**Kick-off: driverless tug for rental**

Our largest rental customer wants a small driverless tug that pulls castered parts racks through factories. Its units go to a new site every few months, get bumped by trolleys and are run by people who never read the handbook. We plan 120 a year.

What it must do:
- Follow magnetic tape on dry, level indoor floors, with hollows and humps up to 8 mm.
- Tow a 500 kg rack. It takes up to 356 N to break away on the straight, and 200 N while it speeds up, in bends too. The rack may swing 50° to either side.
- Reach at least 0.7 m/s on the straight, and stop the loaded train within 0.8 m of a stop signal.
- Run an 8-hour shift at a mean draw of 200 W, and charge overnight from the customer's 24 V, 20 A chargers.
- Take a proof pull of 2 kN at the rack's end of the coupling without lasting bend.
- Stay within 950 mm long, 700 mm wide with everything that hangs on it, 600 mm high and 180 kg, for aisles and van tail lifts.

The racks are given: two holes for M10 in the front member, one above the other, 52 mm apart and centred 158 mm above the floor. Staff couple and uncouple by hand, without tools.

One fitter must be able to change the energy store on site, with no single lift over 35 kg. A damaged drive or outer panel must be changed within an hour in the depot. A unit that fails in an aisle must be pushed clear by hand. Safety follows ISO 3691-4, with performance level d for detecting people.

We are a sheet-metal and welding shop with a small machine shop. We have no press tools or large steel moulds, and sheets too big for the tumbler have their edges broken by hand.

**Design reasoning**

**What grips the floor**

A tug pulls only as hard as its driven tyres grip. I take a vehicle of 130 kg and a dry floor with a friction of 0.6. If the drive wheels carry 65 % of the weight, they press with 0.65 × 130 × 9.81 = 829 N, and a 356 N breakaway asks a friction of 0.43.

The hard cases are bends, where the rack pulls sideways, stops, where it pushes, and hollows, where a driven wheel may hang in the air.

**Six wheels that all touch**

Two driven wheels steer by their difference in speed, and four casters carry the corners. With all six fixed to the frame, an 8 mm hollow would leave a drive wheel hanging. Drive wheels pressed down by springs alone would need about 415 N each, a force that changes with every bump.

I join each drive wheel to a rear caster by a rocker instead. Its pivot lies 120 mm behind the axle and 180 mm ahead of the caster, so the lever gives the wheel 60 % of what the pivot carries. A spring of about 125 N on the rocker's nose adds 125 × 402 / 300 = 168 N per wheel, less 17 N because it also lifts the frame. Both front casters share a beam that tilts about the centre line.

With both drive wheels in an 8 mm hollow, each rocker turns about 2.5° against the frame; rubber buffers stop it at 4.8°. Rockers and beam are 12 mm S235, laser cut. Each turns on a 20 mm pin in two spherical plain bearings, which align themselves, so the welded chassis needs no line boring.

**Motors across, not along**

A lengthwise motor with an angle gearbox is the usual way to keep a drive narrow. Here the front casters sweep to within 103 mm of the axle, and a servo motor with brake and encoder is 122 mm long. So motor and planetary reducer lie in line with the wheel, with the reducer's output end inside its hub. The two motors end 32 mm apart at the middle, with the chassis spine between them.

Each motor gives 0.64 N m at 3000 rpm. Through 30:1 at 85 % that is 16 N m, or 427 N at both rims of the 150 mm wheels. The speed is 100 rpm × π × 0.15 m = 0.785 m/s. A 356 N pull needs 13.4 N m per wheel, plus about 1 for the vehicle itself.

Hubs are turned steel with a moulded TPU tread, which needs only a small mould.

**Where the rack pulls**

All casters swivel, so in a bend the two drive tyres alone hold the moment of the drawbar. With the hitch at the tail, 398 mm behind the axle, a 200 N pull at 35° would load the outer tyre with 191 N and make the inner one brake. With the pin 220 mm behind the axle, the outer tyre gives 142 N. That is as close as the batteries allow, so the hitch stands in a niche of the rear cover.

The hitch is a welded clevis of 8 and 6 mm plate with a 20 mm pin of 42CrMo4. At 2 kN the pin sees 2000 × 48 / 4 over 785 mm³, or 31 MPa. Flared jaws and a vee guide the drawbar's eye under the pin. A worker lifts the knob and turns it, and a cross pin rests on a horn, which leaves both hands free. The tips of the vee end the swing at 60°. The far end hinges in a bent bracket that takes the rack's two M10 bolts.

**Batteries as ballast**

Eight hours at 200 W take 1600 Wh. Two sealed 12 V, 105 Ah lead-acid blocks in series hold 2520 Wh, so a shift uses 63 %; 80 Ah blocks would be drained by 83 %. A lithium pack might save 40 kg, but the tyres need that weight: at 90 kg the breakaway would ask a friction of 0.62, more than the floor gives.

Each block weighs 29 kg, within the fitter's limit. Both stand in a drawer above the motors. It slides out backward by 340 mm on acetal runners, and about 64 kg at a friction of 0.2 to 0.25 needs 125 to 160 N. The pack's middle then lies 27 mm behind the rear casters' swivels, so two screw-down props under the tail carry it. Keepers hook over the drawer's ledges so that it can't tip or run out.

**A chassis from flat sheet**

At 120 a year without press tools, the structure is laser-cut, folded S235, located by tabs and slots and welded: a 6 mm floor, a 4 mm spine crossed by two bulkheads, and a 3 mm skirt that takes the trolley knocks. A bolted inner frame of 2.5 mm sheet carries covers, servo drivers and control panel, with a lifting eye on each side.

Side and front covers are vacuum-formed ABS, which needs only a raised tool, 3° to 4° of draft and rounded edges. They snap on by ball studs in rubber grommets. Being plastic, the side covers also let the radio antennas stand outside the steel. Lid and rear cover are bent steel sheet on M4 screws. The scanner's brow and two sensor hoods are printed in PA12, since their shapes don't fold.

**Stopping a train**

A safety laser scanner with a 3 m field looks ahead from the front deck. A contact edge and two stop buttons back it up, all on a PL d safety controller. A stop is a ramp of speed: 0.785 × 1.2 / 2 = 0.47 m. Slowing 630 kg that fast takes 412 N, or 15.5 N m per wheel, within the motors' rating even without the casters' drag.

If power fails, the motor brakes hold 18 N m at each wheel, 480 N in all, and stop the train in about 0.40 m. To push the vehicle, a key releases them from a small battery of its own, behind the right servo driver. Before each bend a floor tag slows the vehicle to 0.3 m/s.

**Wiring that moves and wiring that unplugs**

A 40 A fuse sits on the battery's plus terminal itself, so the plus lead is protected from its start. Motor leads leave rearward with slack for the rocker and unplug from below. Leads to the lid lie in loose loops, so that it lifts 150 mm before they are unplugged. The rear cover comes off with no wire on it, since isolator, key switch and charging inlet sit on the frame.

**Building and mending it**

Rockers and beam drop into the welded chassis and are screwed from below. Springs, floor sensors and props follow, then inner frame, rear deck, front and side covers. The drives go in from below, then control panel and lid from above, the battery drawer from behind, and last the rear cover and hitch. For repair, a drive drops out after three plugs and four M6 screws.

**Check against the brief**

- Tape: the guide sensor hangs 27 mm above the floor; tracking is to be tested.
- Floor: met for one hollow or hump at a time; the rockers use 2.5° of 4.8° and the front beam 2.0° of 3°. A hump under one front caster and another under both wheels of the opposite rocker would ask 3.3° of the beam and bring it onto its buffers; how far that unloads a drive wheel has to be worked out, and the buffers shortened if it slips.
- Towing: met on the straight. At 50° of swing, 200 N asks about 12 N m of the outer wheel and a friction near 0.46, since the sideways pull also lightens that wheel: met on a dry floor. A rack that sticks in a bend is a weak spot: at 35° the rated torque pulls only about 280 N. What it takes to start there has to be measured; above 280 N the motors must briefly exceed their rating, which they can, and the drive wheels need more load to grip.
- Speed: met, 0.785 m/s against 0.7.
- Stopping: 0.47 m, which leaves 0.4 s for detection; to be tested. Brakes alone ask a friction of at least 0.58, so a damp floor will let the tyres slide. That stop has to be tested dry, and weaker brakes chosen if they slide there.
- Shift: met by calculation with new blocks, 63 % used. Worn to 80 % of their capacity, they'd be drained by 79 %; whether they then stay above 23 V, where the vehicle parks, has to be tested. Charging takes 1600 / 480, or 3.3 h, plus losses and the slow last part of a lead-acid charge: met overnight if the chargers take our plug and give 24 V before they sense a battery, which the customer must confirm.
- Proof pull: missed by estimate. Pin (31 MPa) and drawbar (2000 / 187 + 12000 / 374 = 43 MPa beside its eye, of 235) are ample, but a cautious estimate has a bulkhead and the battery tray yield from about 0.9 kN. Both need thicker sheet or bracing, worked out for 2 kN and then tested, at some cost in weight. Three changes that this list asks for aren't drawn: this one, the drawer's lock and the bolted skirt. The model that follows can't be released without them.
- Size: met. Length is 834 of 950 mm without the drawbar, which stays on the rack, and height 528 of 600 mm. Width is 522 of 700 mm, with nothing hanging out: the charger plugs into an inlet at the right of the rear cover. A plug on a lead at the side would make it about 610 and could snag, also on a passer-by.
- Mass: estimated at 130 kg and perhaps nearer 150 once weighed; met either way, under 180 kg.
- Swing: met, 60° against 50°. Rack holes: met, 52 mm apart and centred at 158 mm. Coupling by hand: met, by the knob.
- Battery change: met on lifting, 29 kg, but missed on safety. The hitch must come off first, and if the props are forgotten the tail sinks onto the rocker buffers, perhaps with toes or fingers under it. A lock must keep the drawer in until both props are down; how the props can work it, with the drawbar sweeping 24 mm above the hitch pad, has to be worked out.
- Repair within an hour: to be timed for drives, covers and lid; missed for the skirt, which is welded on. It must be bolted on instead; the stiffness that this costs the chassis has to be worked out, and its change timed too.
- Pushing clear: met by calculation for the brakes' release; the force to push, with both reducers driven backward, has to be measured. With current from the main batteries, the key switch couldn't open the brakes once these are flat, or the main or control fuse has blown. So it has its own battery of 24 V and 0.3 Ah, which the rest of the vehicle keeps charged but can't drain. Both brakes take 14 W, or 0.58 A, so a full charge holds them open for about half an hour.
- ISO 3691-4: to be assessed. The contact edge is only 14 mm deep, so the scanner is the real guard at speed. Performance level d isn't shown: the chain from scanner to brakes has to be calculated.
- Trolley knocks: to be tested on skirt and covers, once the customer names a trolley's weight and speed.

design.py (build123d, millimetres) builds the pieces and their assembly, and ends with product, the parts list, where each made piece names the folder of its shop programs. Its other words: bodies: what moves as one, the first standing still; joins: how the copies of a body hold; joints: a tree, each at 0 in the pose drawn; stops: copies that meet at the end of a range; couples: gears, screws, belts and cables; rolls: how it runs on the floor; springs: their two ends; cables: drawn only; order: each copy with the way it comes from, and how far; show: about six seconds of the product at work; along: threaded on before the wire is fixed; carries: the load of its use; yearly: how many are made in a year; spec: the ratings, loads, sizes and flows of such a product; drives: what moves each axis. Part 1 of 4:

FILE: design.py
"""Compact towing AGV: two driven wheels on sprung rockers, four casters and a rear hitch.

The front is -y and the robot's left is +x; the origin lies on the floor, on the centre line, 60 behind the drive axle.
"""

from functools import cache
from math import asin, atan, cos, degrees, hypot, radians, sin, tan

from build123d import *


SIDES = (1, -1)  # left, right
HALF_W = 260
CLEAR = {3: 3.4, 4: 4.5, 5: 5.5, 6: 6.6, 8: 9, 10: 11}  # ISO 273 clearance holes
PITCH = {3: 0.5, 4: 0.7, 5: 0.8, 6: 1, 8: 1.25, 10: 1.5}
TAPPED = {5: (12, 16), 6: (14, 18), 8: (15, 20)}  # depth of thread and of drill in the end of a pin
CLINCH = {4: (5.4, 7.9, 2), 6: (8.7, 11, 4)}  # shank, body and height of a self-clinching nut
GROMMET, STRIP_HOLE = (20, 14, 23), 8  # hole, bore and rim
THIN, PLATE_T, PAD_T = 1.5, 12, 8
EDGE_BREAK = 0.3  # cut edges that a hand meets are brushed to this, where the piece is too large or too thin to tumble
TAB, TAB_PLAY = 30, 0.25  # welded plates find their places by tabs in slots

# Front: FACE is the leaning face of the front cover, with y up the face and z out of it
LEAN, FACE_Y, FACE_Z = 10, -316, 140
FACE = Plane((0, FACE_Y, FACE_Z), x_dir=(1, 0, 0), z_dir=(0, -cos(radians(LEAN)), -sin(radians(LEAN))))
FRONT_H, FRONT_DEPTH, FRONT_WALL, FRONT_DRAFT = 239, 36, 3, 3
CORNER_R, EDGE_R, SEAM, RIM_GAP, GLUE_LINE = 32, 5, 1, 0.2, 0.1  # a side cover stands on its pads, with its rim just clear
FRONT_POSTS = [(side * 212, v) for side in SIDES for v in (40, 200)]
POST_D, INSERT_D, INSERT_L = 22, 5, 6
STUD, GRIP_HOLE, GRIP_RIM = (6, 7.5), 10, 1.5  # neck and ball of the studs by which the covers snap into rubber grommets
BAND_BACK, BAND_FOOT, BAND_TOP, BAND_BEVEL, BAND_R, BAND_TAB, EAR_BACK = 5, 241.5, 303, 45, 5, 26, 10
BAND_SCREWS = [(v, -29) for v in (258, 290)]
LAMP_X, LAMP_SLOT, SOUND_SLOT, SOUND_V = 214, (245, 300, 12, 7), (42, 7), 254

# Lid: SLOPE is its sloped face, with y up the slope from the crease
LID_Z, LID_T, LID_HALF, LID_REAR, LID_R = 513, 2, 256, 80, 14
CREASE_Y, CREASE_R, SLOPE_ANGLE, SLOPE_L = -175, 30, 16, 192
SLOPE = Plane((0, CREASE_Y, LID_Z), x_dir=(1, 0, 0), z_dir=(0, -sin(radians(SLOPE_ANGLE)), cos(radians(SLOPE_ANGLE))))
LID_SCREW_X, LID_SCREW_S, LID_SCREW_Y = 216, -167, -28
SCREEN, SCREEN_CUT, SCREEN_S, SCREEN_DEPTH, SCREEN_SCREW_X = (128, 102), (120, 93), -84, 30, 40  # 4.3 inch panel
BUTTONS = [(-90, SCREEN_S + k * 26) for k in (1, 0, -1)]
STOP_X, STOP_Y, STOP_STROKE = 226, 17, 4
TOP_PLATE, TOP_Y, TOP_GAP, TOP_T, MAT_T = (320, 125), -38, 2, 4, 4
TOP_SCREWS = [(side * 145, TOP_Y + k * 42) for side in SIDES for k in (-1, 1)]

# Rear: BACK is the leaning face of the rear cover, with y up the face from its crease
REAR_LEAN, REAR_Y, REAR_Z, REAR_L, REAR_HALF = 22, 78, 438, 332, 247
BACK = Plane((0, REAR_Y, REAR_Z), x_dir=(-1, 0, 0), z_dir=(0, cos(radians(REAR_LEAN)), sin(radians(REAR_LEAN))))
REAR_SCREWS = [(side * 228, v) for side in SIDES for v in (-50, -280)]
ISOLATOR_AT, ISOLATOR_D, ISOLATOR_PITCH, ISOLATOR_PLATE = (-200, -105), 44, 62, (54, 76)
RELEASE_AT, SWITCH_HOLE = (-ISOLATOR_AT[0], ISOLATOR_AT[1]), 22.3  # brake release switch, in an IEC 60947-5-1 mounting hole
INLET_AT, INLET_PLATE, INLET_BODY, INLET_PITCH = (222, -212), (22, 66), (16, 38, 32), 54  # charging inlet, under the release switch
NICHE_Y, NICHE_HALF, NICHE_SPLAY, NICHE_LIP = 114, 54, 30, 2  # the hitch stands in a niche of the rear cover

# Sides
WEB_X, WEB_T, FOOT_X, FOOT_W, TOP_FLANGE, FRONT_FLANGE, REAR_FLANGE = 248, 2.5, 232, 26, 45, 50, 34
WEB_IN = WEB_X - WEB_T
FEET, FOOT_SCREWS = [(-255, -150), (92, 168)], (-240, -165, 107, 153)
LIFTING_EYE, LIFTING_D = (-42, 470), 30  # over the centre of mass
WINDOW, WINDOW_AT = (110, 120), (-195, 285)  # an antenna spans it, under the plastic side cover
ANTENNA, ANTENNA_Y, ANTENNA_PITCH, ANTENNA_EAR = (24, 116, 6), WINDOW_AT[0] + 10, 136, 2
ANTENNA_SCREWS = [(ANTENNA_Y, WINDOW_AT[1] + k * ANTENNA_PITCH / 2) for k in (-1, 1)]
SIDE_DEPTH, SIDE_WALL, SIDE_DRAFT, SIDE_FOOT, SIDE_TOP = HALF_W - WEB_X, 3.6, 4, 144, 506
SIDE_PADS = [(-235, 190), (-275, 425), (-110, 460), (35, 460), (135, 190)]
LENS, LENS_Y, LENS_Z, STRIP, STRIP_LEAD_Y = (468, 18, 10), -41, 134.5, (440, 10, 2), -220
TAG, TAG_AT = (146, 41), (2, 234)
TUBE, TUBE_HALF, TUBE_Y, TUBE_TOP, RIVET_NUT = 25, WEB_X + 3, (-285, 50), 397, (7, 10)

# Chassis
BASE_Z, BASE_T, BASE_REAR, DECK_HALF, DECK_FRONT = 44, 6, 330, 210, -436
DECK = BASE_Z + BASE_T
SKIRT_T, SKIRT_BACK, SKIRT_R, SKIRT_FOOT, SKIRT_TOP, SKIRT_REAR = 3, 3, 34, 42, 125, 338
VENTS, VENT_V, VENT_PITCH, VENT_W, VENT_X, VENT_STEP = 4, -31, 13, 5, 200, 3
RIB_T, BULKHEAD_Y, BULKHEAD_HALF, BULKHEAD_FLANGE, LAP_Z = 4, (-126, 135), 150, 36, 85
TAB_FOOT, SPINE_TABS, BULKHEAD_TAB, WALL_TAB = BASE_Z + 1, (75, 280), 110, 150
REAR_DECK_T, REAR_DECK_FRONT, LEDGE_Z, WALL_FLANGE = 3, 200, 124, 25
DECK_SCREWS = [(side * x, 313) for side in SIDES for x in (175, 235)]
PROPS, PROP_D, PROP_FOOT, PROP_L = [(side * 35, 280) for side in SIDES], 10, (40, 12), 55  # they carry the tail while the batteries are changed
ACCESS_D = 12  # holes through which a straight key reaches
FLOOR_HOLES = [(side * 204, -252) for side in SIDES]
SCANNER_Y, SCANNER_D, SCANNER_TOP, WINDOW_TOP = -353, 104, 117, 139
SCANNER_SCREWS = [(side * 28, k * 20) for side in SIDES for k in (-1, 1)]
BROW_Z, BROW_T, BROW_RISE = 145, 7, 14
BROW_SCREWS, BROW_SEAT = [(side * 14, 13.5) for side in SIDES], 0.1  # screwed from inside the front cover, whose formed wall is so much thicker there
HOOD, HOOD_X, HOOD_Y, HOOD_WALL, HOOD_BOSS, MARKER_PITCH = (78, 114, 18), 170, -360, 2.5, 26, 46
RAIL, RAIL_T, RAIL_SCREWS, EDGE, EDGE_SCREWS, EDGE_Z, EDGE_LEAD_X = 20, 4, (-175, -60, 60, 175), (14, 19), (-140, 0, 140), 39.5, -204
EDGE_DROP = DECK + RAIL_T - EDGE_Z
GUIDE_Y, GUIDE_PITCH, READER_Y, READER_PITCH, EARTH_AT = -402, 160, -142, 64, (60, 300)
SENSOR_Z, MARKER_D, MARKER_HOLE = 27, 18, 30  # all floor sensors look out well under the steel deck

# Running gear, all of it. The axle lies just ahead of the centre of mass, so that the drive wheels carry 65% of the
# weight and the rear casters still keep enough to stay down while the brakes hold back a rack of 500 kg.
TRACK, WHEEL_D, WHEEL_W, RIM_D, HUB_WEB = 420, 150, 50, 134, 8
AXLE_Y, AXLE_Z = -60, WHEEL_D / 2
ROCKER_X, NOSE_ARM, TAIL_ARM, ROCKER_SWING = 174, 120, 180, 4.8
PIVOT_Y, PIVOT_Z = AXLE_Y + NOSE_ARM, AXLE_Z
BEAM_Y, BEAM_ARM, BEAM_SWING, BEAM_BUFFER, BUFFER_IN = -226, 115, 3, (20, 20, 6), 30
RING_R, BOSS_R, TAIL_Z = 54, 21, 82
SPLIT_Z, BRIDGE_H, EAR_HALF, EAR_H = 130, 30, 80, 20  # the drive plate hangs under the bridge of the rocker
KNEE_R = 12  # the whole load of a drive wheel passes round the inside corner between bridge and pivot
EAR_SCREWS, EAR_DOWELS, EAR_SLOT = (-73, -60, 60, 73), (-42, 42), (9, 6.1, 7.5)  # the front dowel enters a slot, which forgives their pitch
BEARING, BALL = (20, 35, 12), (29, 16)  # spherical plain bearing GE 20, ISO 12240-1, which aligns itself; its ball across and wide
SPACER_L, SEAT, SEAT_SCREW, SEAT_DOWEL, DOWEL_D = 12, (70, 50, 20), 27, 15, 6
DOWEL_BORE, DOWEL_SLIP, DOWEL_DEPTH = 5.98, 6.04, (9, 10)  # tight and free on an m6 dowel
BALL_OUT = (BALL[1] - BEARING[2]) / 2
SEAT_AT, CAP_Z = PLATE_T / 2 + SPACER_L + BALL_OUT, BEARING[2] + BALL_OUT
CAP_D, CAP_T, PIN_L, PIN_D = 26, 4, 67, 19.98  # g6: both balls slide on
PIVOT_BORE = 20.02  # the plate slides on; both end screws clamp it between the spacers and the balls
SEAT_D, SHOULDER_D = 34.988, 31  # M7
CASTER_D, CASTER_H, CASTER_TRAIL, CASTER_HOLES = 75, 95, 25, (140, 134)
CASTER_SCREWS = [(side * 26, k * 36.5) for side in SIDES for k in (-1, 1)]
PAD_SLOT, PAD_NOSE = 50, 75
LUG, LUG_TONGUE, LUG_Z, POST_X, POST_Y, ROD_D = (39, 40), 16, 94, 202, AXLE_Y - 102, 14
BUFFER, SPRING, CUP_T = (24, 25), (32, 3, 80), 6
SPRING_Z = LUG_Z + PAD_T
POST_TOP, UPPER_BUFFER_Z = SPRING_Z + SPRING[2], SPRING_Z + 19
REDUCER_PILOT, REDUCER_PCD, REDUCER_FLANGE, OUTPUT_Z, RATIO = 76, 88, 8, 56, 30
HUB_PILOT, HUB_PCD = 40, 56
MOTOR_SQUARE, MOTOR_PILOT, MOTOR_PCD, MOTOR_SHAFT, MOTOR_Z, MOTOR_FLANGE = 60, 50, 70, 14, -30, 8  # 60 mm servo flange
STATOR_L, BRAKE_L, ENCODER_L = 68, 32, 22
GUARD_Z, GUARD_HALF, GUARD_X, GUARD_SCREWS = 169.5, 40, 184, [(AXLE_Y + k * 22, 186) for k in (-1, 1)]

# Hitch, all of it. The pin stands as near the axle as the batteries let it, 220 behind it on a track of 420,
# since in a bend the two drive tyres alone hold the drawbar's moment.
HITCH_Y, HITCH_Z, HITCH_D, HITCH_LIFT, HITCH_SWING = 160, 128, 20, 50, 60
HITCH_PAD, HITCH_PAD_Y, PAD_TONGUE = (250, 100), 255, (40, 8)
HITCH_SCREWS = [(side * 90, HITCH_PAD_Y + y) for side in SIDES for y in (-32, 8)]  # the drawbar swings over their low heads
JAW_T, JAW_GAP, JAW_HALF, FLARE, FLARE_L, FLARE_R = 8, 40, 55, 30, 36, 10
JAW_Z, GUIDE_Z, GUIDE_D = HITCH_Z + JAW_T, 282, 84
VEE, VEE_T, VEE_R, VEE_TAB, TOWER_EDGE = 26.5, 6, 8, 20, 14  # the faces of the vee lie so far from the pin's axis
HITCH_BODY, HITCH_SPRING, STEM_D, STEM_OVER, PIN_PLAY, CROSS_PIN = 66, (20, 1.6), 12, 28, 1, (5, 45)
CROSS_Z, CROSS_BORE = GUIDE_Z + JAW_T + CROSS_PIN[0] / 2, CROSS_PIN[0] - 0.02
DRAWBAR_L, DRAWBAR_W, NOSE_R = 475, 30, 26  # at full swing the rack stays 190 clear of the tail
EYE_D, EYE_H, EYE_FLARE = 36, 32, 12
DRAWBAR_Z = JAW_Z + EYE_H - 10  # high on its eye, so that it dips 4 degrees before it meets the tail
BOSS, COLLAR, HINGE_HOLE = (28, 64), (36, 12), 12.5
BRACKET_T, BRACKET_H, BRACKET_BACK, BRACKET_HALF, RACK_PITCH = 6, 80, 34, BOSS[1] / 2 + 0.5, 52
FOLD = round(90 + degrees(atan(2 * BRACKET_BACK / BRACKET_H) - asin(PLATE_T / 2 / hypot(BRACKET_BACK, BRACKET_H / 2))), 1)

# Towing a rack of 500 kg, in m/s and s. In a bend, and for 2 m after it, the vehicle keeps to the lower speed. A stop is a ramp of
# speed that takes both wheels the same time, whatever torque each needs for it, so that the vehicle stays on its arc.
# It starts in a bend with no more than the rated 16 N m at the outer wheel, which pulls 280 N at a drawbar swung 35 degrees.
TOP_SPEED, BEND_SPEED, STOP_RAMP, BEND_RAMP = 0.785, 0.3, 1.2, 0.6

# Batteries and electrics, all of it
BATTERY, BATTERY_Y, BATTERY_GAP, BATTERY_PLAY = (307, 169, 211), -73, 12, 2  # BCI group 27 case, sold within 2 mm
TERMINAL_X, TERMINAL_H, LUG_T, LUG_L, BARREL_D, MAIN_FUSE_L = 125, 7, 2, 26, 9, 62
BED_Z, RUNNER, RUNNER_X, SHOE_L = HITCH_Z, (60, 6), 115, 80  # bulkheads, spine and hitch pad are the bed on which the tray slides
TRAY_Z, TRAY_T, LIP_H, TRAY_BACK = BED_Z + RUNNER[1], 3, 35, (220, 140)
TRAY_HALF, TRAY_REAR = BATTERY[0] / 2 + BATTERY_PLAY + TRAY_T, BATTERY_Y + BATTERY_GAP / 2 + BATTERY[1] + BATTERY_PLAY + TRAY_T
TRAY_FRONT = 2 * BATTERY_Y - TRAY_REAR
LINER, LINER_Z = (140, 20, BATTERY_PLAY + 1), TRAY_Z + 22  # foam takes up the play all round
TRAY_SCREWS = [(side * 134, BULKHEAD_Y[1] - 21) for side in SIDES]
RUNNER_Y = (TRAY_FRONT + 2 * TRAY_T, TRAY_SCREWS[0][1] + 11)  # from the front of the tray's floor to the end of its ears
SHOE_Y, RUNNER_HOLES = (RUNNER_Y[0], RUNNER_Y[0] + SHOE_L), [(side * (TRAY_SCREWS[0][0] - RUNNER_X), TRAY_SCREWS[0][1]) for side in SIDES]
RUNNER_SCREWS, SHOE_SCREWS, SINK_D, SINK_IN = (-225, BATTERY_Y, 80), [RUNNER_Y[0] + y for y in (20, SHOE_L - 20)], 10, 0.5  # for ISO 10642 M4
HANDLE_X, HANDLE_Z, HANDLE_D, HANDLE_L, HANDLE_OUT, HANDLE_R = 95, 208, 10, 110, 34, 15  # 29 of room for the fingers
LEDGE_X, LEDGE_TOP, LEDGE_END, STOP_TAB = 178, 186, -10, (14, 22)  # a ledge along each side of the tray, with a stop tab in front
DRAWER_TRAVEL, KEEPER_PLAY = 340, 2  # the front battery then stands 12 behind the lid
KEEPER_SCREWS, KEEPER_BUFFER = [(124, z) for z in (68, 100)], (LEDGE_X - STOP_TAB[0] / 2, LEDGE_TOP + 13)
BATTERY_Z = TRAY_Z + TRAY_T
BATTERY_TOP = BATTERY_Z + BATTERY[2]
CLAMP_Z, CLAMP_T, CLAMP_L, CLAMP_W, CLAMP_H, CLAMP_PAD_W = BATTERY_TOP + 7, 2, 160, 56, 12, 20  # it ends 40 short of the leads
CLAMP_POSTS, CLAMP_POST_D, WELD_PLAY = [(side * 55, BATTERY_Y) for side in SIDES], 10, 0.3
PACK_PLUG_AT, PACK_PLUG, PACK_PLUG_PITCH, FOOT_T = (28, 240), (48, 36, 16), 20, 3
DRIVER, DRIVER_AT, DRIVER_PITCH = (150, 100, 34), (-35, 275), (164, 70)
DRIVER_SCREWS = [(DRIVER_AT[0] + i * DRIVER_PITCH[0] / 2, DRIVER_AT[1] + j * DRIVER_PITCH[1] / 2) for i in (-1, 1) for j in (-1, 1)]
RELEASE_BATTERY, RELEASE_BATTERY_AT, RELEASE_HOLES = (58, 64, 33), (86, 276), [(0, -22), (0, 22)]  # behind the right servo driver
RELEASE_SCREWS = [(RELEASE_BATTERY_AT[0] + y, RELEASE_BATTERY_AT[1] + z) for y, z in RELEASE_HOLES]
PANEL_HALF, PANEL_T, PANEL_SCREW_X, PANEL_HOLE = 185, 2, 165, (-24, -252)
PANEL_Z = TUBE_TOP + PANEL_T
DIN_L, DIN_H, DIN_SCREW_X = 350, 7.5, 168  # top-hat rail TS 35 x 7.5, EN 60715
DIN_X = {"radio": -145, "converter": -100, "safety": -36, "brakes": 13, "minus": 46, "motors": 86, "plus": 128, "fuse": 156}
CONTACTORS, CONTACTOR_PITCH = [(135, -135), (55, -135), (135, -195)], 54  # two for the motor rail, one for the charger
CHARGE_FUSE_AT, FUSE_PITCH, RESISTOR_AT, RESISTOR_PITCH = (135, -245), 64, (55, -190), 40
BOARD, BOARD_AT, STANDOFF_H = (160, 100, 1.6), (-90, -150), 10
BOARD_HOLES = [(x, y) for x in (-75, 0, 75) for y in (-25, 25)]
BOARD_Z = PANEL_Z + STANDOFF_H
PLUG_KINDS = {  # JST family, ways and pitch: plugs that fit the same header have the same pins
    "Supply plug": ("VH", 3, 3.96), "Lamp plug": ("XH", 2, 2.5), "Marker plug": ("XH", 3, 2.5), "Board plug": ("XH", 4, 2.5),
    "Driver plug": ("XH", 5, 2.5), "Safety plug": ("XH", 6, 2.5), "Button plug": ("PH", 4, 2),
}
PLUG_ROW, PLUG_H, PIN_ROW = 42, 10, 0.5
PLUGS = {
    "supply": ("Supply plug", -68, PLUG_ROW), "radio": ("Board plug", -51, PLUG_ROW), "safety": ("Safety plug", -32, PLUG_ROW),
    "right driver": ("Driver plug", -12, PLUG_ROW), "left driver": ("Driver plug", 7, PLUG_ROW), "reader": ("Board plug", 24, PLUG_ROW),
    "guide": ("Board plug", 40, PLUG_ROW), "right strip": ("Lamp plug", 55, PLUG_ROW), "left strip": ("Lamp plug", 68, PLUG_ROW),
    "right marker": ("Marker plug", -68, -PLUG_ROW), "right lamp": ("Lamp plug", -51, -PLUG_ROW), "buttons": ("Button plug", -27, -PLUG_ROW),
    "screen": ("Board plug", 17, -PLUG_ROW), "sounder": ("Lamp plug", 34, -PLUG_ROW), "left lamp": ("Lamp plug", 51, -PLUG_ROW),
    "left marker": ("Marker plug", 68, -PLUG_ROW),
}

SUB = Mode.SUBTRACT
UP, DOWN, LEFT, RIGHT, FORE, AFT = (0, 0, 1), (0, 0, -1), (1, 0, 0), (-1, 0, 0), (0, -1, 0), (0, 1, 0)


# ---------------------------------------------------------------- features that many pieces use


def polar(r, angle):
    return r * cos(radians(angle)), r * sin(radians(angle))


def ring(pcd, count, start=0):
    return [polar(pcd / 2, start + 360 * k / count) for k in range(count)]


def on(plane, u, v, w=0):
    """The point at u, v, w of a plane."""
    return plane.from_local_coords((u, v, w))


def side_view(plane, v, w):
    """y and z of the place at v along a leaning face and w out of it."""
    return tuple(on(plane, 0, v, w))[1:]


def face_y(z, behind):
    """y at height z of the plane that lies so far behind the front face."""
    return FACE_Y - (z - FACE_Z) * tan(radians(LEAN)) + behind / cos(radians(LEAN))


def facing(point, way, across=None):
    """A place at point whose z points along way."""
    return Plane(point, x_dir=across, z_dir=way).location


def outline(corners, inset=0):
    """A face through corners (u, v) or (u, v, radius), anticlockwise; inset moves its edge inward."""
    points, bends = [Vector(c[0], c[1]) for c in corners], []
    for k, corner in enumerate(corners):
        a, b = (points[k] - points[k - 1]).normalized(), (points[(k + 1) % len(points)] - points[k]).normalized()
        hand, half = (1 if a.cross(b).Z > 0 else -1), radians(a.get_angle(b)) / 2
        inward = Vector(-a.Y - b.Y, a.X + b.X).normalized()
        tip = points[k] + inward * (inset / cos(half))
        r = corner[2] - hand * inset if len(corner) > 2 else 0
        bends.append((tip - a * r * tan(half), tip + inward * hand * r * (1 / cos(half) - 1), tip + b * r * tan(half)))
    edges = []
    for before, bend in zip([bends[-1], *bends], bends):
        if (bend[0] - before[2]).length > 1e-6:
            edges.append(Edge.make_line(before[2], bend[0]))
        if (bend[0] - bend[2]).length > 1e-6:
            edges.append(Edge.make_three_point_arc(*bend))
    return Face(Wire(edges))


def mirrored(half):
    """All corners of an outline that is symmetric about its v axis, from those on the right."""
    return half + [(-c[0], *c[1:]) for c in reversed(half)]


def plate(corners, t, plane=Plane.XY, mode=Mode.ADD):
    """Extrudes an outline from a plane."""
    extrude(plane * outline(corners), amount=t, dir=plane.z_dir, mode=mode)


def flange(a, b, out, turn, t, r, angle, leg):
    """Bends a flange on the edge a to b of a sheet's outer face: it leaves along out and curls toward turn."""
    a, b, out, turn = Vector(a), Vector(b), Vector(out), Vector(turn)

    def at(radius, part, run=0):
        c, s = polar(1, angle * part)
        return radius * s + run * c, r + t - radius * c + run * s

    with BuildSketch(Plane(a, x_dir=out, z_dir=out.cross(turn))) as section:
        with BuildLine():
            ThreePointArc(at(r + t, 0), at(r + t, 0.5), at(r + t, 1))
            Polyline(at(r + t, 1), at(r + t, 1, leg), at(r, 1, leg), at(r, 1))
            ThreePointArc(at(r, 1), at(r, 0.5), at(r, 0))
            Line(at(r, 0), at(r + t, 0))
        make_face()
    extrude(section.sketch, amount=(b - a).length, dir=(b - a).normalized())


def rounds(points, d, z0, z1, plane=Plane.XY, mode=Mode.ADD):
    """Round bosses at points of a plane, from z0 to z1."""
    with BuildSketch(plane.offset(z0)) as circles:
        with Locations(*points):
            Circle(d / 2)
    extrude(circles.sketch, amount=z1 - z0, dir=plane.z_dir, mode=mode)


def holes(points, d, z0, z1, plane=Plane.XY):
    rounds(points, d, z0, z1, plane, SUB)


def slots(points, length, width, z0, z1, plane=Plane.XY, rotation=0):
    with BuildSketch(plane.offset(z0)) as cuts:
        with Locations(*points):
            SlotOverall(length, width, rotation=rotation)
    extrude(cuts.sketch, amount=z1 - z0, dir=plane.z_dir, mode=SUB)


def block(w, h, z0, z1, at=(0, 0), r=0, plane=Plane.XY, mode=Mode.ADD):
    """A block w by h about a point of a plane, from z0 to z1, with corners of radius r."""
    corners = [(at[0] + i * w / 2, at[1] + j * h / 2, r) for i, j in ((-1, -1), (1, -1), (1, 1), (-1, 1))]
    plate(corners, z1 - z0, plane.offset(z0), mode)


def turned(profile, mode=Mode.ADD):
    """Revolves corners (radius, z), anticlockwise, about z."""
    revolve(Plane.XZ * outline(profile), Axis.Z, mode=mode)


def blind_hole(place, d, depth, drill):
    """A blind hole into a place's -z: d across to depth[0], then as drilled to depth[1], with the drill's point."""
    steps = [(d / 2, -depth[0]), (drill / 2, -depth[0])] if d > drill else []
    profile = [(0, 0), (0, -depth[1] - drill / 2 * tan(radians(20))), (drill / 2, -depth[1]), *steps[::-1], (d / 2, 0)]
    revolve(Plane(place) * (Plane.XZ * outline(profile)), Axis(place), mode=SUB)


def break_edges(sheet, t, size):
    """Chamfers the cut edges on both faces of a sheet of thickness t, but not those of screw holes; size 0 leaves it as the laser cuts it."""
    normals = {}
    for face in sheet.faces():
        for edge in face.edges():
            if (not edge.is_closed or round(2 * edge.radius, 1) > CLEAR[10]) and abs(edge.length - t) > 1e-3:
                normals.setdefault(edge, []).append(face.normal_at(edge @ 0.5))
    if size:
        chamfer([edge for edge, sides in normals.items() if sides[0].dot(sides[-1]) < 0.5], size)


O = [(0, 0)]


# ---------------------------------------------------------------- covers

SIDE_OUTLINE = [
    (face_y(SIDE_FOOT, FRONT_DEPTH + SEAM), SIDE_FOOT, 7),
    (192, SIDE_FOOT, 7), (187, 163, 3), (218, 163, 7),
    (111, 428, 7), (80, 438, 5), (90, 460, 10), (82, SIDE_TOP, 12),
    (CREASE_Y, SIDE_TOP, 40), (-200, 499, 10), (-213, 486, 8), (-326, 452, 8), (-338, 457, 8),  # gap under the lid
    (face_y(451, EAR_BACK), 451, 12),
    (*side_view(FACE, BAND_FOOT, -EAR_BACK), 7),
    (*side_view(FACE, BAND_FOOT + 1.5, -FRONT_DEPTH - SEAM), 3),
]


@cache
def side_form(wall, below=0):
    """The side cover's solid shape, smaller by a wall, and drawn on below its rim."""
    with BuildPart() as form:
        inset = wall / cos(radians(SIDE_DRAFT)) - below * tan(radians(SIDE_DRAFT))
        extrude(Plane.XY.offset(-below) * outline(SIDE_OUTLINE, inset), amount=SIDE_DEPTH - wall + below, taper=SIDE_DRAFT)
        fillet(form.faces().sort_by(Axis.Z)[-1].edges(), EDGE_R - wall)
    return form.part


def make_left_cover():
    with BuildPart() as cover:
        add(side_form(0))
        add(side_form(SIDE_WALL, 1), mode=SUB)
    return cover.part


def make_right_cover():
    with BuildPart() as cover:
        add(make_left_cover())
        mirror(about=Plane.YZ, mode=Mode.REPLACE)
    return cover.part


@cache
def front_form(wall, below=0):
    """The front cover's solid shape, smaller by a wall, and drawn on below its rim."""
    lean = tan(radians(FRONT_DRAFT))
    inset = wall / cos(radians(FRONT_DRAFT)) - below * lean
    with BuildPart() as form:
        with BuildSketch(Plane.XY.offset(-below)):
            with Locations((0, FRONT_H / 2)):
                Rectangle(2 * (HALF_W - inset), FRONT_H + 2 * (FRONT_DEPTH * lean - inset))
        extrude(amount=FRONT_DEPTH - wall + below, taper=FRONT_DRAFT)
        fillet(form.faces().sort_by(Axis.Z)[-1].edges().filter_by(Axis.Y), CORNER_R - wall)
        ends = form.faces().sort_by(Axis.Y)
        fillet([e for end in (ends[0], ends[-1]) for e in end.edges() if e.center().Z > 0.1 - below], EDGE_R - wall)
    return form.part


def make_front_cover():
    with BuildPart() as cover:
        add(front_form(0))
        add(front_form(FRONT_WALL, 1), mode=SUB)
        holes(BROW_SCREWS, CLEAR[4], FRONT_DEPTH - FRONT_WALL, FRONT_DEPTH)
    return cover.part


def cover_boss(height):
    """Takes a heat-set insert and a ball stud; it sits in a copy of the frame's holes while it is glued into its cover."""
    with BuildPart() as boss:
        turned([(INSERT_D / 2, 0), (POST_D / 2, 0), (POST_D / 2, height), (INSERT_D / 2, height)])
        chamfer(boss.edges().filter_by(GeomType.CIRCLE).group_by(SortBy.RADIUS)[-1], 0.5)
    return boss.part


def make_cover_pad():
    return cover_boss(RIM_GAP + SIDE_DEPTH - SIDE_WALL - GRIP_RIM)


def make_cover_post():
    return cover_boss(FRONT_DEPTH - FRONT_WALL - GRIP_RIM)


def make_brow():
    """Shields the scanner's window from above; two screws draw it against the front cover, by heat-set inserts in its root."""
    r, root = SCANNER_D / 2 + 1, face_y(BROW_Z, -BROW_SEAT) - SCANNER_Y
    with BuildPart() as brow:
        turned([(0, 0), (r, 0, 1), (r, BROW_T, 4), (0, BROW_T + 2)])
        with BuildSketch(Plane.XY.offset(BROW_T - 2)):
            with Locations((0, root)):
                Ellipse(40, 30)
        with BuildSketch(Plane.XY.offset(BROW_RISE)):
            with Locations((0, root)):
                Ellipse(22, 5)
        loft()
        rounds(O, 30, WINDOW_TOP + 2.5 - BROW_Z, 0)  # bears on the scanner's cap when the brow is leant on
        split(bisect_by=Plane((0, root, 0), z_dir=FACE.z_dir), keep=Keep.TOP)
        holes(BROW_SCREWS, INSERT_D, 0, INSERT_L + 2, Plane(Pos(0, -SCANNER_Y, -BROW_Z) * FACE.location))
    return brow.part


def make_band(edge_break=EDGE_BREAK):
    """The grey band over the front cover, with a slot for each indicator and one for the sounder."""
    half, top = WEB_IN - BAND_R - THIN, BAND_TOP + 1
    low, high, wide, narrow = LAMP_SLOT
    with BuildPart() as band:
        plate(mirrored([(half, BAND_FOOT), (half, BAND_TOP), (half - 2, BAND_TOP), (half - 2, top)]), THIN, Plane.XY.offset(-THIN))
        flange((2 - half, top, 0), (half - 2, top, 0), AFT, DOWN, THIN, BAND_R, BAND_BEVEL, 13)
        for side in SIDES:
            flange((side * half, BAND_FOOT, 0), (side * half, BAND_TOP, 0), (side, 0, 0), DOWN, THIN, BAND_R, 90, BAND_TAB)
            x = side * LAMP_X
            plate([(x - wide / 2, low, 2), (x + wide / 2, low, 2), (x + narrow / 2, high, 2), (x - narrow / 2, high, 2)], THIN, Plane.XY.offset(-THIN), SUB)
        slots([(0, SOUND_V)], *SOUND_SLOT, -THIN, 0)
        holes([(v, w + BAND_BACK) for v, w in BAND_SCREWS], CLINCH[4][0], -WEB_IN, WEB_IN, Plane.YZ)
        break_edges(band, THIN, edge_break)
    return band.part


def make_lid(edge_break=EDGE_BREAK):
    setback = (CREASE_R + LID_T) * tan(radians(SLOPE_ANGLE / 2))
    y, under = CREASE_Y + setback, LID_Z - LID_T
    with BuildPart() as lid:
        plate(mirrored([(LID_HALF, y), (LID_HALF, LID_REAR, LID_R)]), LID_T, Plane.XY.offset(under))
        flange((-LID_HALF, y, LID_Z), (LID_HALF, y, LID_Z), FORE, DOWN, LID_T, CREASE_R, SLOPE_ANGLE, SLOPE_L - setback)
        fillet(lid.edges().filter_by(Axis(SLOPE.location)).group_by(Axis.Y)[0], LID_R)
        block(*SCREEN_CUT, -LID_T, 0, (0, SCREEN_S), 1, SLOPE, SUB)
        holes(BUTTONS, 16.2, -LID_T, 0, SLOPE)
        holes([(side * LID_SCREW_X, LID_SCREW_S) for side in SIDES], CLEAR[4], -LID_T, 0, SLOPE)
        holes([(side * LID_SCREW_X, LID_SCREW_Y) for side in SIDES], CLEAR[4], under, LID_Z)
        holes([(side * STOP_X, STOP_Y) for side in SIDES], SWITCH_HOLE, under, LID_Z)
        holes(TOP_SCREWS, CLEAR[4], under, LID_Z)
        break_edges(lid, LID_T, edge_break)
    return lid.part


def make_top_plate(edge_break=EDGE_BREAK):
    with BuildPart() as top:
        block(*TOP_PLATE, 0, TOP_T, (0, TOP_Y), 10)
        holes(TOP_SCREWS, 4, 0, TOP_T)
        break_edges(top, TOP_T, edge_break)
    return top.part


def make_top_mat():
    with BuildPart() as mat:
        block(TOP_PLATE[0] - 6, TOP_PLATE[1] - 6, 0, MAT_T, (0, TOP_Y), 7)
    return mat.part


def make_screen_clamp():
    """A stirrup behind the screen, whose legs bear on the lid."""
    half, depth = SCREEN_CUT[0] / 2 + 2, SCREEN_DEPTH - LID_T + THIN
    with BuildPart() as clamp:
        block(2 * half, 40, 0, THIN)
        for side in SIDES:
            flange((side * half, -20, 0), (side * half, 20, 0), (side, 0, 0), UP, THIN, THIN, 90, depth - 2 * THIN)
        holes([(side * SCREEN_SCREW_X, 0) for side in SIDES], CLEAR[4], 0, THIN)
    return clamp.part


def niche_half(y):
    """Half the width of the niche at y."""
    return NICHE_HALF + (y - NICHE_Y) * tan(radians(NICHE_SPLAY))


def under_cover(z):
    """y of the rear cover's inner face at height z."""
    return REAR_Y + (REAR_Z - z) * tan(radians(REAR_LEAN)) - THIN / cos(radians(REAR_LEAN))


NICHE_TOP = REAR_Z - (NICHE_Y - under_cover(REAR_Z)) / tan(radians(REAR_LEAN))


def make_rear_cover(edge_break=EDGE_BREAK):
    """Leans with the sides, and stands upright under the lid; it is cut out for the niche, and the battery bay vents through it."""
    setback, top = 2 * THIN * tan(radians(REAR_LEAN / 2)), (under_cover(REAR_Z - THIN * sin(radians(REAR_LEAN))) - NICHE_Y) / sin(radians(REAR_LEAN))
    opening = [(niche_half(on(BACK, 0, v, -THIN).Y) - NICHE_LIP, v, 3) for v in (top - NICHE_LIP, -REAR_L)]
    with BuildPart() as cover:
        plate(mirrored([*opening, (REAR_HALF, -REAR_L, 3), (REAR_HALF, -setback)]), THIN, Plane.XY.offset(-THIN))
        flange((-REAR_HALF, -setback, -THIN), (REAR_HALF, -setback, -THIN), AFT, UP, THIN, THIN, REAR_LEAN, LID_Z - LID_T - REAR_Z - 2)
        holes(REAR_SCREWS, CLEAR[4], -THIN, 0)
        block(ISOLATOR_PLATE[0] + 4, ISOLATOR_PLATE[1] + 4, -THIN, 0, ISOLATOR_AT, 12, mode=SUB)
        holes([RELEASE_AT], 34, -THIN, 0)
        block(INLET_PLATE[0] + 4, INLET_PLATE[1] + 4, -THIN, 0, INLET_AT, 7, mode=SUB)
        slots([(i * 80, -30 - j * 14) for i in (-1, 0, 1) for j in range(4)], 64, 5, -THIN, 0)
        break_edges(cover, THIN, edge_break)
    return cover.part


def make_hitch_niche():
    """Shuts the battery bay round the hitch; its cheeks are splayed for the drawbar's swing, and it is welded in behind the rear cover."""
    turn, low, high = 90 - NICHE_SPLAY, HITCH_Z + 3, NICHE_TOP - 24
    setback = THIN * tan(radians(turn / 2))
    half, cheek = NICHE_HALF - setback, Plane((NICHE_HALF, NICHE_Y, 0), x_dir=(*polar(1, turn), 0), z_dir=(*polar(1, -NICHE_SPLAY), 0))
    edge = [((under_cover(z) - NICHE_Y) / cos(radians(NICHE_SPLAY)), z) for z in (low, high)]
    with BuildPart() as niche:
        flange((half, NICHE_Y - THIN, low), (half, NICHE_Y - THIN, high), LEFT, AFT, THIN, THIN, turn, 2)
        plate([(setback + 1, low), *edge, (setback + 1, high)], THIN, cheek)
        mirror(about=Plane.YZ)
        plate(mirrored([(half, low), (half, NICHE_TOP)]), THIN, Plane.XZ.offset(-NICHE_Y))
    return niche.part


def make_light_lens():
    with BuildPart() as lens:
        block(*LENS[:2], 0, LENS[2], r=2)
        slots(O, STRIP[0] + 16, STRIP[1] + 1, 0, STRIP[2] + 0.5)
    return lens.part


def make_side_plate(edge_break=EDGE_BREAK):
    w, h = TAG[0] / 2, TAG[1] / 2
    with BuildPart() as tag:
        plate([(-w, -h, 3), (w, -h, 3), (w, h - 13, 6), (w - 20, h, 6), (-w, h, 3)], 1)
        break_edges(tag, 1, edge_break)
    return tag.part


def make_sensor_hood():
    """Covers a floor marker sensor on the front deck."""
    w, length, h = HOOD
    profile = [(-length / 2, 0), (length / 2, 0), (length / 2, h - 5), (length / 2 - 22, h), (20 - length / 2, h), (-length / 2, 7)]
    bosses = [(side * HOOD_BOSS, 0) for side in SIDES]
    with BuildPart() as hood:
        plate(profile, w, Plane.YZ.offset(-w / 2))
        fillet([e for e in hood.edges() if e.center().Z > 0], 3)
        room = [(y, -2 * HOOD_WALL if z == 0 else z) for y, z in profile]
        extrude(Plane.YZ * outline(room, HOOD_WALL), amount=w / 2 - HOOD_WALL, both=True, mode=SUB)
        rounds(bosses, 11, 0, h - 1)
        holes(bosses, INSERT_D, 0, INSERT_L + 3)
        block(10, 10, 0, 9, (0, length / 2), mode=SUB)  # way out for the lead
    return hood.part


# ---------------------------------------------------------------- chassis


def make_skirt(edge_break=EDGE_BREAK):
    """One strip round both sides and the leaning front, with four vents round each corner."""
    back, half, run_out, blend = SKIRT_BACK + SKIRT_R, HALF_W - SKIRT_R, 1.5, 5  # the edges of each corner blend into those of the walls
    low, high = [(z - FACE_Z - (back + run_out) * sin(radians(LEAN))) / cos(radians(LEAN)) for z in (SKIRT_FOOT, SKIRT_TOP)]
    sill = (DECK - FACE_Z - SKIRT_BACK * sin(radians(LEAN))) / cos(radians(LEAN))
    side_wall = [
        side_view(FACE, low, -back), (face_y(SKIRT_FOOT, back + run_out), SKIRT_FOOT, blend), (295, SKIRT_FOOT, 60), (SKIRT_REAR, 50, 8), (SKIRT_REAR, LEDGE_Z, 12),
        (225, LEDGE_Z, 4), (213, 160, 3), (190, 160, 2), (195, 146, 4), (195, SKIRT_TOP, 1.5), (face_y(SKIRT_TOP, back + run_out), SKIRT_TOP, blend), side_view(FACE, high, -back),
    ]
    front_wall = mirrored([
        (HOOD_X - 6, sill), (HOOD_X - 6, sill + 12, 4), (HOOD_X + 6, sill + 12, 4), (HOOD_X + 6, sill),  # marker sensor's lead
        (DECK_HALF + 0.5, sill), (DECK_HALF + 0.5, low), (half, low), (half, high), (half - run_out, high, blend), (half - 24, high + 5, 20),
        (38, high + 5, 3), (38, sill + 10, 6),  # the scanner stands in this notch
    ])
    with BuildPart() as skirt:
        plate(front_wall, SKIRT_T, FACE.offset(-SKIRT_BACK - SKIRT_T))
        for side in SIDES:
            flange(on(FACE, side * half, low, -SKIRT_BACK), on(FACE, side * half, high, -SKIRT_BACK), (side, 0, 0), -FACE.z_dir, SKIRT_T, SKIRT_R - SKIRT_T, 90, 1)
            plate(side_wall, SKIRT_T, Plane.YZ.offset(side * (HALF_W - SKIRT_T / 2) - SKIRT_T / 2))
            for k in range(VENTS):
                v, start = VENT_V - k * VENT_PITCH, VENT_X + k * VENT_STEP
                slots([(side * (start + HALF_W + 5) / 2, v)], HALF_W + 5 - start, VENT_W, -back, 0, FACE)
                holes([side_view(FACE, v, -back)], VENT_W, side * (HALF_W - SKIRT_T), side * HALF_W, Plane.YZ)
        break_edges(skirt, SKIRT_T, edge_break)
    return skirt.part


def make_bumper_rail():
    """Steel angle over the deck's front edge, which carries the contact edge."""
    with BuildPart() as rail:
        plate([(0, 0), (RAIL, 0), (RAIL, RAIL_T), (RAIL_T, RAIL_T), (RAIL_T, RAIL), (0, RAIL)], 2 * DECK_HALF, Plane.YZ.offset(-DECK_HALF))
        chamfer([e for e in rail.edges() if (e.center() - Vector(0, RAIL_T, RAIL_T)).length > 1e-3], EDGE_BREAK)  # all but the root, which lies on the deck's edge
        holes([(x, RAIL - 8) for x in RAIL_SCREWS], 4, 0, RAIL_T)
        holes([(x, EDGE_DROP) for x in EDGE_SCREWS], CLEAR[4], -RAIL_T, 0, Plane.XZ)
        holes([(-EDGE_LEAD_X, EDGE_DROP)], 6, -RAIL_T, 0, Plane.XZ)
    return rail.part


PIVOTS = [facing((side * ROCKER_X, PIVOT_Y, PIVOT_Z), LEFT, AFT) for side in SIDES] + [facing((0, BEAM_Y, PIVOT_Z), AFT, RIGHT)]
HALF_TURNS = (Location(), Rot(0, 180, 0))
SEATS = [pivot * turn * Pos(0, 0, SEAT_AT) for pivot in PIVOTS for turn in HALF_TURNS]
SEAT_FEET = [seat * Pos(0, DECK - PIVOT_Z, SEAT[2] / 2) * Rot(90, 0, 0) for seat in SEATS]
CASTERS = [(side * ROCKER_X, PIVOT_Y + TAIL_ARM) for side in SIDES] + [(side * BEAM_ARM, BEAM_Y) for side in SIDES]
SEAT_DOWELS = [foot * Pos(SEAT_DOWEL, 0) for foot in SEAT_FEET]
FRAME_SCREWS = [(side * FOOT_X, y) for side in SIDES for y in FOOT_SCREWS]
KEEPER_FIXINGS = [(side * x, z) for side in SIDES for x, z in KEEPER_SCREWS]


def plan(places):
    return [(p.position.X, p.position.Y) for p in places]


def make_base_plate(edge_break=EDGE_BREAK):
    """The floor of the chassis, and the front deck."""
    inner, nose = HALF_W - SKIRT_T, face_y(BASE_Z, SKIRT_BACK + SKIRT_T) + 0.5
    bay = EAR_HALF + 4  # a whole drive drops out through its bay, and a hand reaches its plugs from below
    drive_bay = [(x, AXLE_Y + y, r) for x, y, r in ((12, -48, 6), (152, -48, 6), (152, -bay, 3), (243, -bay, 6), (243, bay, 6), (12, bay, 6))]
    notch = [(WALL_TAB + k * (TAB + TAB_PLAY) / 2, BASE_REAR - depth) for k, depth in ((1, 0), (1, RIB_T), (-1, RIB_T), (-1, 0))]
    z = (BASE_Z, DECK)
    with BuildPart() as base:
        plate(mirrored([(DECK_HALF, DECK_FRONT, 3), (DECK_HALF, nose), (inner, nose, SKIRT_R - SKIRT_T), (inner, BASE_REAR), *notch]), BASE_T, Plane.XY.offset(BASE_Z))
        plate(drive_bay, BASE_T, Plane.XY.offset(BASE_Z), SUB)
        plate([(-x, y, r) for x, y, r in reversed(drive_bay)], BASE_T, Plane.XY.offset(BASE_Z), SUB)
        for y in SPINE_TABS:
            block(RIB_T + TAB_PLAY, TAB + TAB_PLAY, *z, (0, y), mode=SUB)
        for at in [(side * BULKHEAD_TAB, y - RIB_T / 2) for side in SIDES for y in BULKHEAD_Y]:
            block(TAB + TAB_PLAY, RIB_T + TAB_PLAY, *z, at, mode=SUB)
        holes(CASTERS[:2], CASTER_HOLES[0], *z)
        holes(CASTERS[2:], CASTER_HOLES[1], *z)
        holes(FLOOR_HOLES, GROMMET[0], *z)
        holes(plan(foot * Pos(side * SEAT_SCREW, 0) for foot in SEAT_FEET for side in SIDES), CLEAR[8], *z)
        holes(plan(SEAT_DOWELS[::2]), DOWEL_SLIP, *z)
        for dowel, rotation in zip(SEAT_DOWELS[1::2], (0, 0, 90)):  # the second seat of a pivot finds its own place along the pin
            slots(plan([dowel]), DOWEL_D + 3, DOWEL_D + 0.2, *z, rotation=rotation)
        holes([(side * POST_X, POST_Y) for side in SIDES], CLEAR[8], *z)
        holes(FRAME_SCREWS, CLEAR[6], *z)
        holes([(x, SCANNER_Y + y) for x, y in SCANNER_SCREWS], CLEAR[5], *z)
        holes([(x, DECK_FRONT - RAIL_T + RAIL - 8) for x in RAIL_SCREWS], CLEAR[4], *z)
        holes([EARTH_AT], 5, *z)
        holes(PROPS, PROP_D, *z)
        for side in SIDES:
            holes([(side * GUIDE_PITCH / 2, GUIDE_Y), (side * READER_PITCH / 2, READER_Y)], 4, *z)
            holes([(side * HOOD_X, HOOD_Y)], MARKER_HOLE, *z)
            holes([(side * HOOD_X + k * HOOD_BOSS, HOOD_Y) for k in (-1, 1)] + [(side * HOOD_X, HOOD_Y + k * MARKER_PITCH / 2) for k in (-1, 1)], CLEAR[4], *z)
        break_edges(base, BASE_T, edge_break)
    return base.part


def tab(middle):
    """The corners of a tab under a rib, which is plug welded in its slot."""
    return [(middle - TAB / 2, DECK), (middle - TAB / 2, TAB_FOOT), (middle + TAB / 2, TAB_FOOT), (middle + TAB / 2, DECK)]


def make_spine():
    """Carries the pull from the hitch to both bulkheads; the battery tray slides on its top edge."""
    low, pad, wall, (front, rear) = BED_Z - 2 * RIB_T - 2, HITCH_PAD_Y - HITCH_PAD[1] / 2, BASE_REAR - RIB_T, BULKHEAD_Y
    with BuildPart() as spine:
        plate([
            (-168, DECK), *(corner for y in SPINE_TABS for corner in tab(y)), (wall, DECK), (wall, HITCH_Z - PLATE_T), (pad, HITCH_Z - PLATE_T), (pad, BED_Z),
            (rear + 16, BED_Z, 5), (rear + 6, low, 5), (rear - BULKHEAD_FLANGE - 4, low, 5), (rear - BULKHEAD_FLANGE - 14, BED_Z, 5),
            (front + 16, BED_Z, 5), (front + 6, low, 5), (-140, low, 10), (-168, DECK + 20, 10),
        ], RIB_T, Plane.YZ.offset(-RIB_T / 2))
        for y in BULKHEAD_Y:
            block(RIB_T + TAB_PLAY, BED_Z - LAP_Z, -RIB_T, RIB_T, (y - RIB_T / 2, (BED_Z + LAP_Z) / 2), plane=Plane.YZ, mode=SUB)
        holes([(y, 86) for y in (-70, -10, 50)], 36, -RIB_T, RIB_T, Plane.YZ)
    return spine.part

def make_bulkhead():
    """Stands across the spine and carries the battery tray, which its two horns guide; the rear one takes the keepers."""
    top, lap, guide, edge = BED_Z - 2 * RIB_T, (RIB_T + TAB_PLAY) / 2, TRAY_HALF + 1, ROCKER_X - PLATE_T / 2 - 2.5
    horn = [(BULKHEAD_HALF, 90, 5), (edge, 102, 5), (edge, TRAY_Z + 12, 1), (guide + 3, TRAY_Z + 12), (guide, TRAY_Z + 8), (guide, top - 4, 2), (BULKHEAD_HALF, top - 4, 2)]
    with BuildPart() as bulkhead:
        plate(mirrored([(lap, LAP_Z), (lap, DECK), *tab(BULKHEAD_TAB), (BULKHEAD_HALF, DECK), *horn, (BULKHEAD_HALF, top)]), RIB_T, Plane.XZ)
        flange((-BULKHEAD_HALF, 0, top), (BULKHEAD_HALF, 0, top), UP, FORE, RIB_T, RIB_T, 90, BULKHEAD_FLANGE - 2 * RIB_T)
        slots([(side * 70, 80) for side in SIDES], 70, 28, 0, RIB_T, Plane.XZ)
        holes(KEEPER_FIXINGS, CLINCH[6][0], 0, RIB_T, Plane.XZ)
        holes([(x, y - BULKHEAD_Y[1]) for x, y in TRAY_SCREWS], CLINCH[6][0], BED_Z - RIB_T, BED_Z)
    return bulkhead.part


def make_rear_wall(edge_break=EDGE_BREAK):
    """Closes the chassis behind; the screws of the keepers are driven through it."""
    half, top = HALF_W - SKIRT_T, LEDGE_Z - 2 * RIB_T
    with BuildPart() as wall:
        plate(mirrored([*tab(WALL_TAB), (half, DECK), (half, top)]), RIB_T, Plane.XZ.offset(-BASE_REAR))
        flange((-half, BASE_REAR, top), (half, BASE_REAR, top), UP, FORE, RIB_T, RIB_T, 90, WALL_FLANGE - 2 * RIB_T)
        block(PAD_TONGUE[0] + TAB_PLAY, 2 * PAD_TONGUE[1] + TAB_PLAY, top, LEDGE_Z, (0, BASE_REAR - WALL_FLANGE), mode=SUB)
        holes(DECK_SCREWS, 4, LEDGE_Z - RIB_T, LEDGE_Z)
        holes(KEEPER_FIXINGS, ACCESS_D, 0, RIB_T, Plane.XZ.offset(-BASE_REAR))
        break_edges(wall, RIB_T, edge_break)
    return wall.part


def make_hitch_pad():
    """Lies in the step of the spine, with its tongue in the rear wall's flange; the battery tray slides out over it, and the props are turned through it."""
    half, front, rear = HITCH_PAD[0] / 2, HITCH_PAD_Y - HITCH_PAD[1] / 2, HITCH_PAD_Y + HITCH_PAD[1] / 2
    with BuildPart() as pad:
        plate(mirrored([(half, front, 6), (half, rear, 6), (PAD_TONGUE[0] / 2, rear), (PAD_TONGUE[0] / 2, rear + PAD_TONGUE[1], 2)]), PLATE_T, Plane.XY.offset(HITCH_Z - PLATE_T))
        holes(HITCH_SCREWS, 10, HITCH_Z - PLATE_T, HITCH_Z)
        holes(PROPS, ACCESS_D, HITCH_Z - PLATE_T, HITCH_Z)
    return pad.part


def make_drawer_keeper():
    """Bolted behind the rear bulkhead: it reaches over the rocker's tail and hooks over a ledge of the tray, and its buffer meets the stop tab."""
    (x, low), (_, high) = KEEPER_SCREWS
    inner, edge, over = TRAY_HALF + 3, ROCKER_X - PLATE_T / 2 - 2.5, BED_Z - 8
    jaw, post, hook, top = LEDGE_X + 3, LEDGE_X + 21, LEDGE_TOP + KEEPER_PLAY, KEEPER_BUFFER[1] + 11
    with BuildPart() as keeper:
        plate([
            (x - 12, low - 11, 6), (x + 14, low - 11, 6), (edge, high, 10), (edge, over, 3), (jaw, over, 6), (post, over + 26, 10), (post, top, 12), (inner, top, 3),
            (inner, hook, 1), (jaw, hook, 1), (jaw, LEDGE_TOP - 12, 4), (inner, LEDGE_TOP - 20, 4), (inner, TRAY_Z + 2, 4), (inner - 12, BED_Z - 3, 4), (x - 12, BED_Z - 3, 6),
        ], PAD_T, Plane.XY.offset(-PAD_T / 2))
        holes(KEEPER_SCREWS, CLEAR[6], -PAD_T, PAD_T)
        holes([KEEPER_BUFFER], BEAM_BUFFER[2], -PAD_T, PAD_T)
    return keeper.part


def make_rear_deck(edge_break=EDGE_BREAK):
    """Covers the rear casters; it lies on skirt and rear wall, round the hitch pad."""
    half, edge, top = HALF_W - SKIRT_T - 0.5, SKIRT_REAR - 2 - 2 * REAR_DECK_T, LEDGE_Z + REAR_DECK_T
    ledge = [(half, REAR_DECK_FRONT + 30), (HALF_W, REAR_DECK_FRONT + 30, 2), (HALF_W, edge - 6, 2), (half, edge - 6)]
    x, y = HITCH_PAD[0] / 2 + 4, HITCH_PAD_Y + HITCH_PAD[1] / 2 + PAD_TONGUE[1] + 2
    with BuildPart() as deck:
        plate(mirrored([(x, y, 6), (x, REAR_DECK_FRONT, 3), (half, REAR_DECK_FRONT, 3), *ledge, (half, edge)]), REAR_DECK_T, Plane.XY.offset(LEDGE_Z))
        flange((-half, edge, top), (half, edge, top), AFT, DOWN, REAR_DECK_T, REAR_DECK_T, 90, 12)
        holes(DECK_SCREWS, CLEAR[4], LEDGE_Z, top)
        break_edges(deck, REAR_DECK_T, edge_break)
    return deck.part


# ---------------------------------------------------------------- inner frame

FRAME_CLINCHES = [
    SLOPE.location * Pos(LID_SCREW_X, LID_SCREW_S, -LID_T - WEB_T) * Rot(180, 0, 0),
    facing((LID_SCREW_X, LID_SCREW_Y, LID_Z - LID_T - WEB_T), DOWN),
    *[BACK.location * Pos(x, v, -THIN - WEB_T) * Rot(180, 0, 0) for x, v in REAR_SCREWS if x < 0],
]
UNDER_BACK = BACK.offset(-THIN - WEB_T)
BAND_FIXINGS = [side_view(FACE, v, w) for v, w in BAND_SCREWS]
ISOLATOR_SCREWS = [(ISOLATOR_AT[0], ISOLATOR_AT[1] + k * ISOLATOR_PITCH / 2) for k in (-1, 1)]
INLET_SCREWS = [(INLET_AT[0], INLET_AT[1] + k * INLET_PITCH / 2) for k in (-1, 1)]


@cache
def side_frame():
    """A web with two feet and a lifting eye, and flanges for front cover, lid and rear cover; the rear one carries a switch, so that its cover comes off without a wire on it."""
    set_in = 2 * WEB_T
    foot, top = DECK + set_in, LID_Z - LID_T - set_in
    front, roof, back = -FRONT_DEPTH - set_in, -LID_T - set_in, -THIN - set_in
    knee = side_view(BACK, 0, back)
    corners = [
        (face_y(foot, -front), foot), (FEET[0][1] + 5, foot), (FEET[0][1] + 25, 110, 10), (FEET[1][0] - 25, 110, 10), (FEET[1][0] - 5, foot), (FEET[1][1] + 4, foot),
        (*side_view(BACK, -325, back), 5), knee, (knee[0], top, 3), (CREASE_Y - roof * tan(radians(SLOPE_ANGLE / 2)), top),
        (*side_view(SLOPE, -185, roof), 3), (*side_view(FACE, BAND_TOP + 2, -EAR_BACK - 2), 3), (*side_view(FACE, BAND_FOOT + 2, -EAR_BACK - 2), 3),
        (*side_view(FACE, BAND_FOOT + 2, front), 2),
    ]
    web, (u, v), root = Plane.YZ.offset(WEB_IN), ISOLATOR_AT, REAR_FLANGE - WEB_X - 2

    def edge(plane, v0, v1, w):
        return [(WEB_X, *side_view(plane, at, w)) for at in (v0, v1)]

    with BuildPart() as frame:
        plate(corners, WEB_T, web)
        for y0, y1 in FEET:
            flange((WEB_X, y0, foot), (WEB_X, y1, foot), DOWN, RIGHT, WEB_T, WEB_T, 90, FOOT_W - set_in)
        flange(*edge(FACE, 14, 226, front), FACE.z_dir, RIGHT, WEB_T, WEB_T, 90, FRONT_FLANGE - set_in)
        flange(*edge(SLOPE, -178, -12, roof), SLOPE.z_dir, RIGHT, WEB_T, WEB_T, 90, TOP_FLANGE - set_in)
        for y0, y1 in ((CREASE_Y + 12, STOP_Y - 21), (STOP_Y + 21, REAR_Y - 12)):  # the lid is borne on both sides of the stop button
            flange((WEB_X, y0, top), (WEB_X, y1, top), UP, RIGHT, WEB_T, WEB_T, 90, TOP_FLANGE - set_in)
        flange(*edge(BACK, -305, -25, back), BACK.z_dir, RIGHT, WEB_T, WEB_T, 90, REAR_FLANGE - set_in)
        plate([(root, v - 50), (u + 28, v - 42, 8), (u + 28, v + 42, 8), (root, v + 50)], WEB_T, UNDER_BACK)
        block(*WINDOW, 0, WEB_T, WINDOW_AT, 15, web, SUB)
        holes(ANTENNA_SCREWS, 4, 0, WEB_T, web)
        block(220, 70, 0, WEB_T, (-115, 400), 15, web, SUB)
        for y in TUBE_Y:
            block(TUBE + TAB_PLAY, TUBE + TAB_PLAY, 0, WEB_T, (y, TUBE_TOP - TUBE / 2), 4, web, SUB)
        holes([LIFTING_EYE], LIFTING_D, 0, WEB_T, web)
        holes([(FOOT_X, y) for y in FOOT_SCREWS], CLINCH[6][0], DECK, DECK + WEB_T)
        holes([p for p in FRONT_POSTS if p[0] > 0], GRIP_HOLE, -FRONT_DEPTH - WEB_T, -FRONT_DEPTH, FACE)
        holes(SIDE_PADS, GRIP_HOLE, 0, WEB_T, web)
        holes(DRIVER_SCREWS + GUARD_SCREWS + BAND_FIXINGS, CLEAR[4], 0, WEB_T, web)
        holes([(STRIP_LEAD_Y, LENS_Z)], STRIP_HOLE, 0, WEB_T, web)
        for nut in FRAME_CLINCHES:
            holes(O, CLINCH[4][0], -WEB_T, 0, Plane(nut))
    return frame.part


def make_left_frame():
    with BuildPart() as frame:
        add(side_frame())
        holes([ISOLATOR_AT], ISOLATOR_D + 1, 0, WEB_T, UNDER_BACK)
        holes(ISOLATOR_SCREWS, CLINCH[4][0], 0, WEB_T, UNDER_BACK)
    return frame.part


def make_right_frame():
    with BuildPart() as frame:
        add(side_frame())
        mirror(about=Plane.YZ, mode=Mode.REPLACE)
        holes([RELEASE_AT], SWITCH_HOLE, 0, WEB_T, UNDER_BACK)
        holes(RELEASE_SCREWS, CLEAR[4], -WEB_X, -WEB_IN, Plane.YZ)
        (u, v), root = INLET_AT, WEB_X + 2 - REAR_FLANGE
        plate([(u - 19, v - 36, 6), (root, v - 46), (root, v + 46), (u - 19, v + 36, 6)], WEB_T, UNDER_BACK)  # the drawer keeper passes beside it
        block(INLET_BODY[0] + 1, INLET_BODY[1] + 1, 0, WEB_T, INLET_AT, 2.5, UNDER_BACK, SUB)
        holes(INLET_SCREWS, CLINCH[4][0], 0, WEB_T, UNDER_BACK)
    return frame.part


def make_cross_tube():
    """Its ends stand through both webs, and are welded from outside."""
    with BuildPart() as tube:
        block(TUBE, TUBE, -TUBE_HALF, TUBE_HALF, r=4, plane=Plane.YZ)
        block(TUBE - 4, TUBE - 4, -TUBE_HALF, TUBE_HALF, r=2, plane=Plane.YZ, mode=SUB)
        holes([(side * PANEL_SCREW_X, 0) for side in SIDES], RIVET_NUT[0], 0, TUBE)
    return tube.part
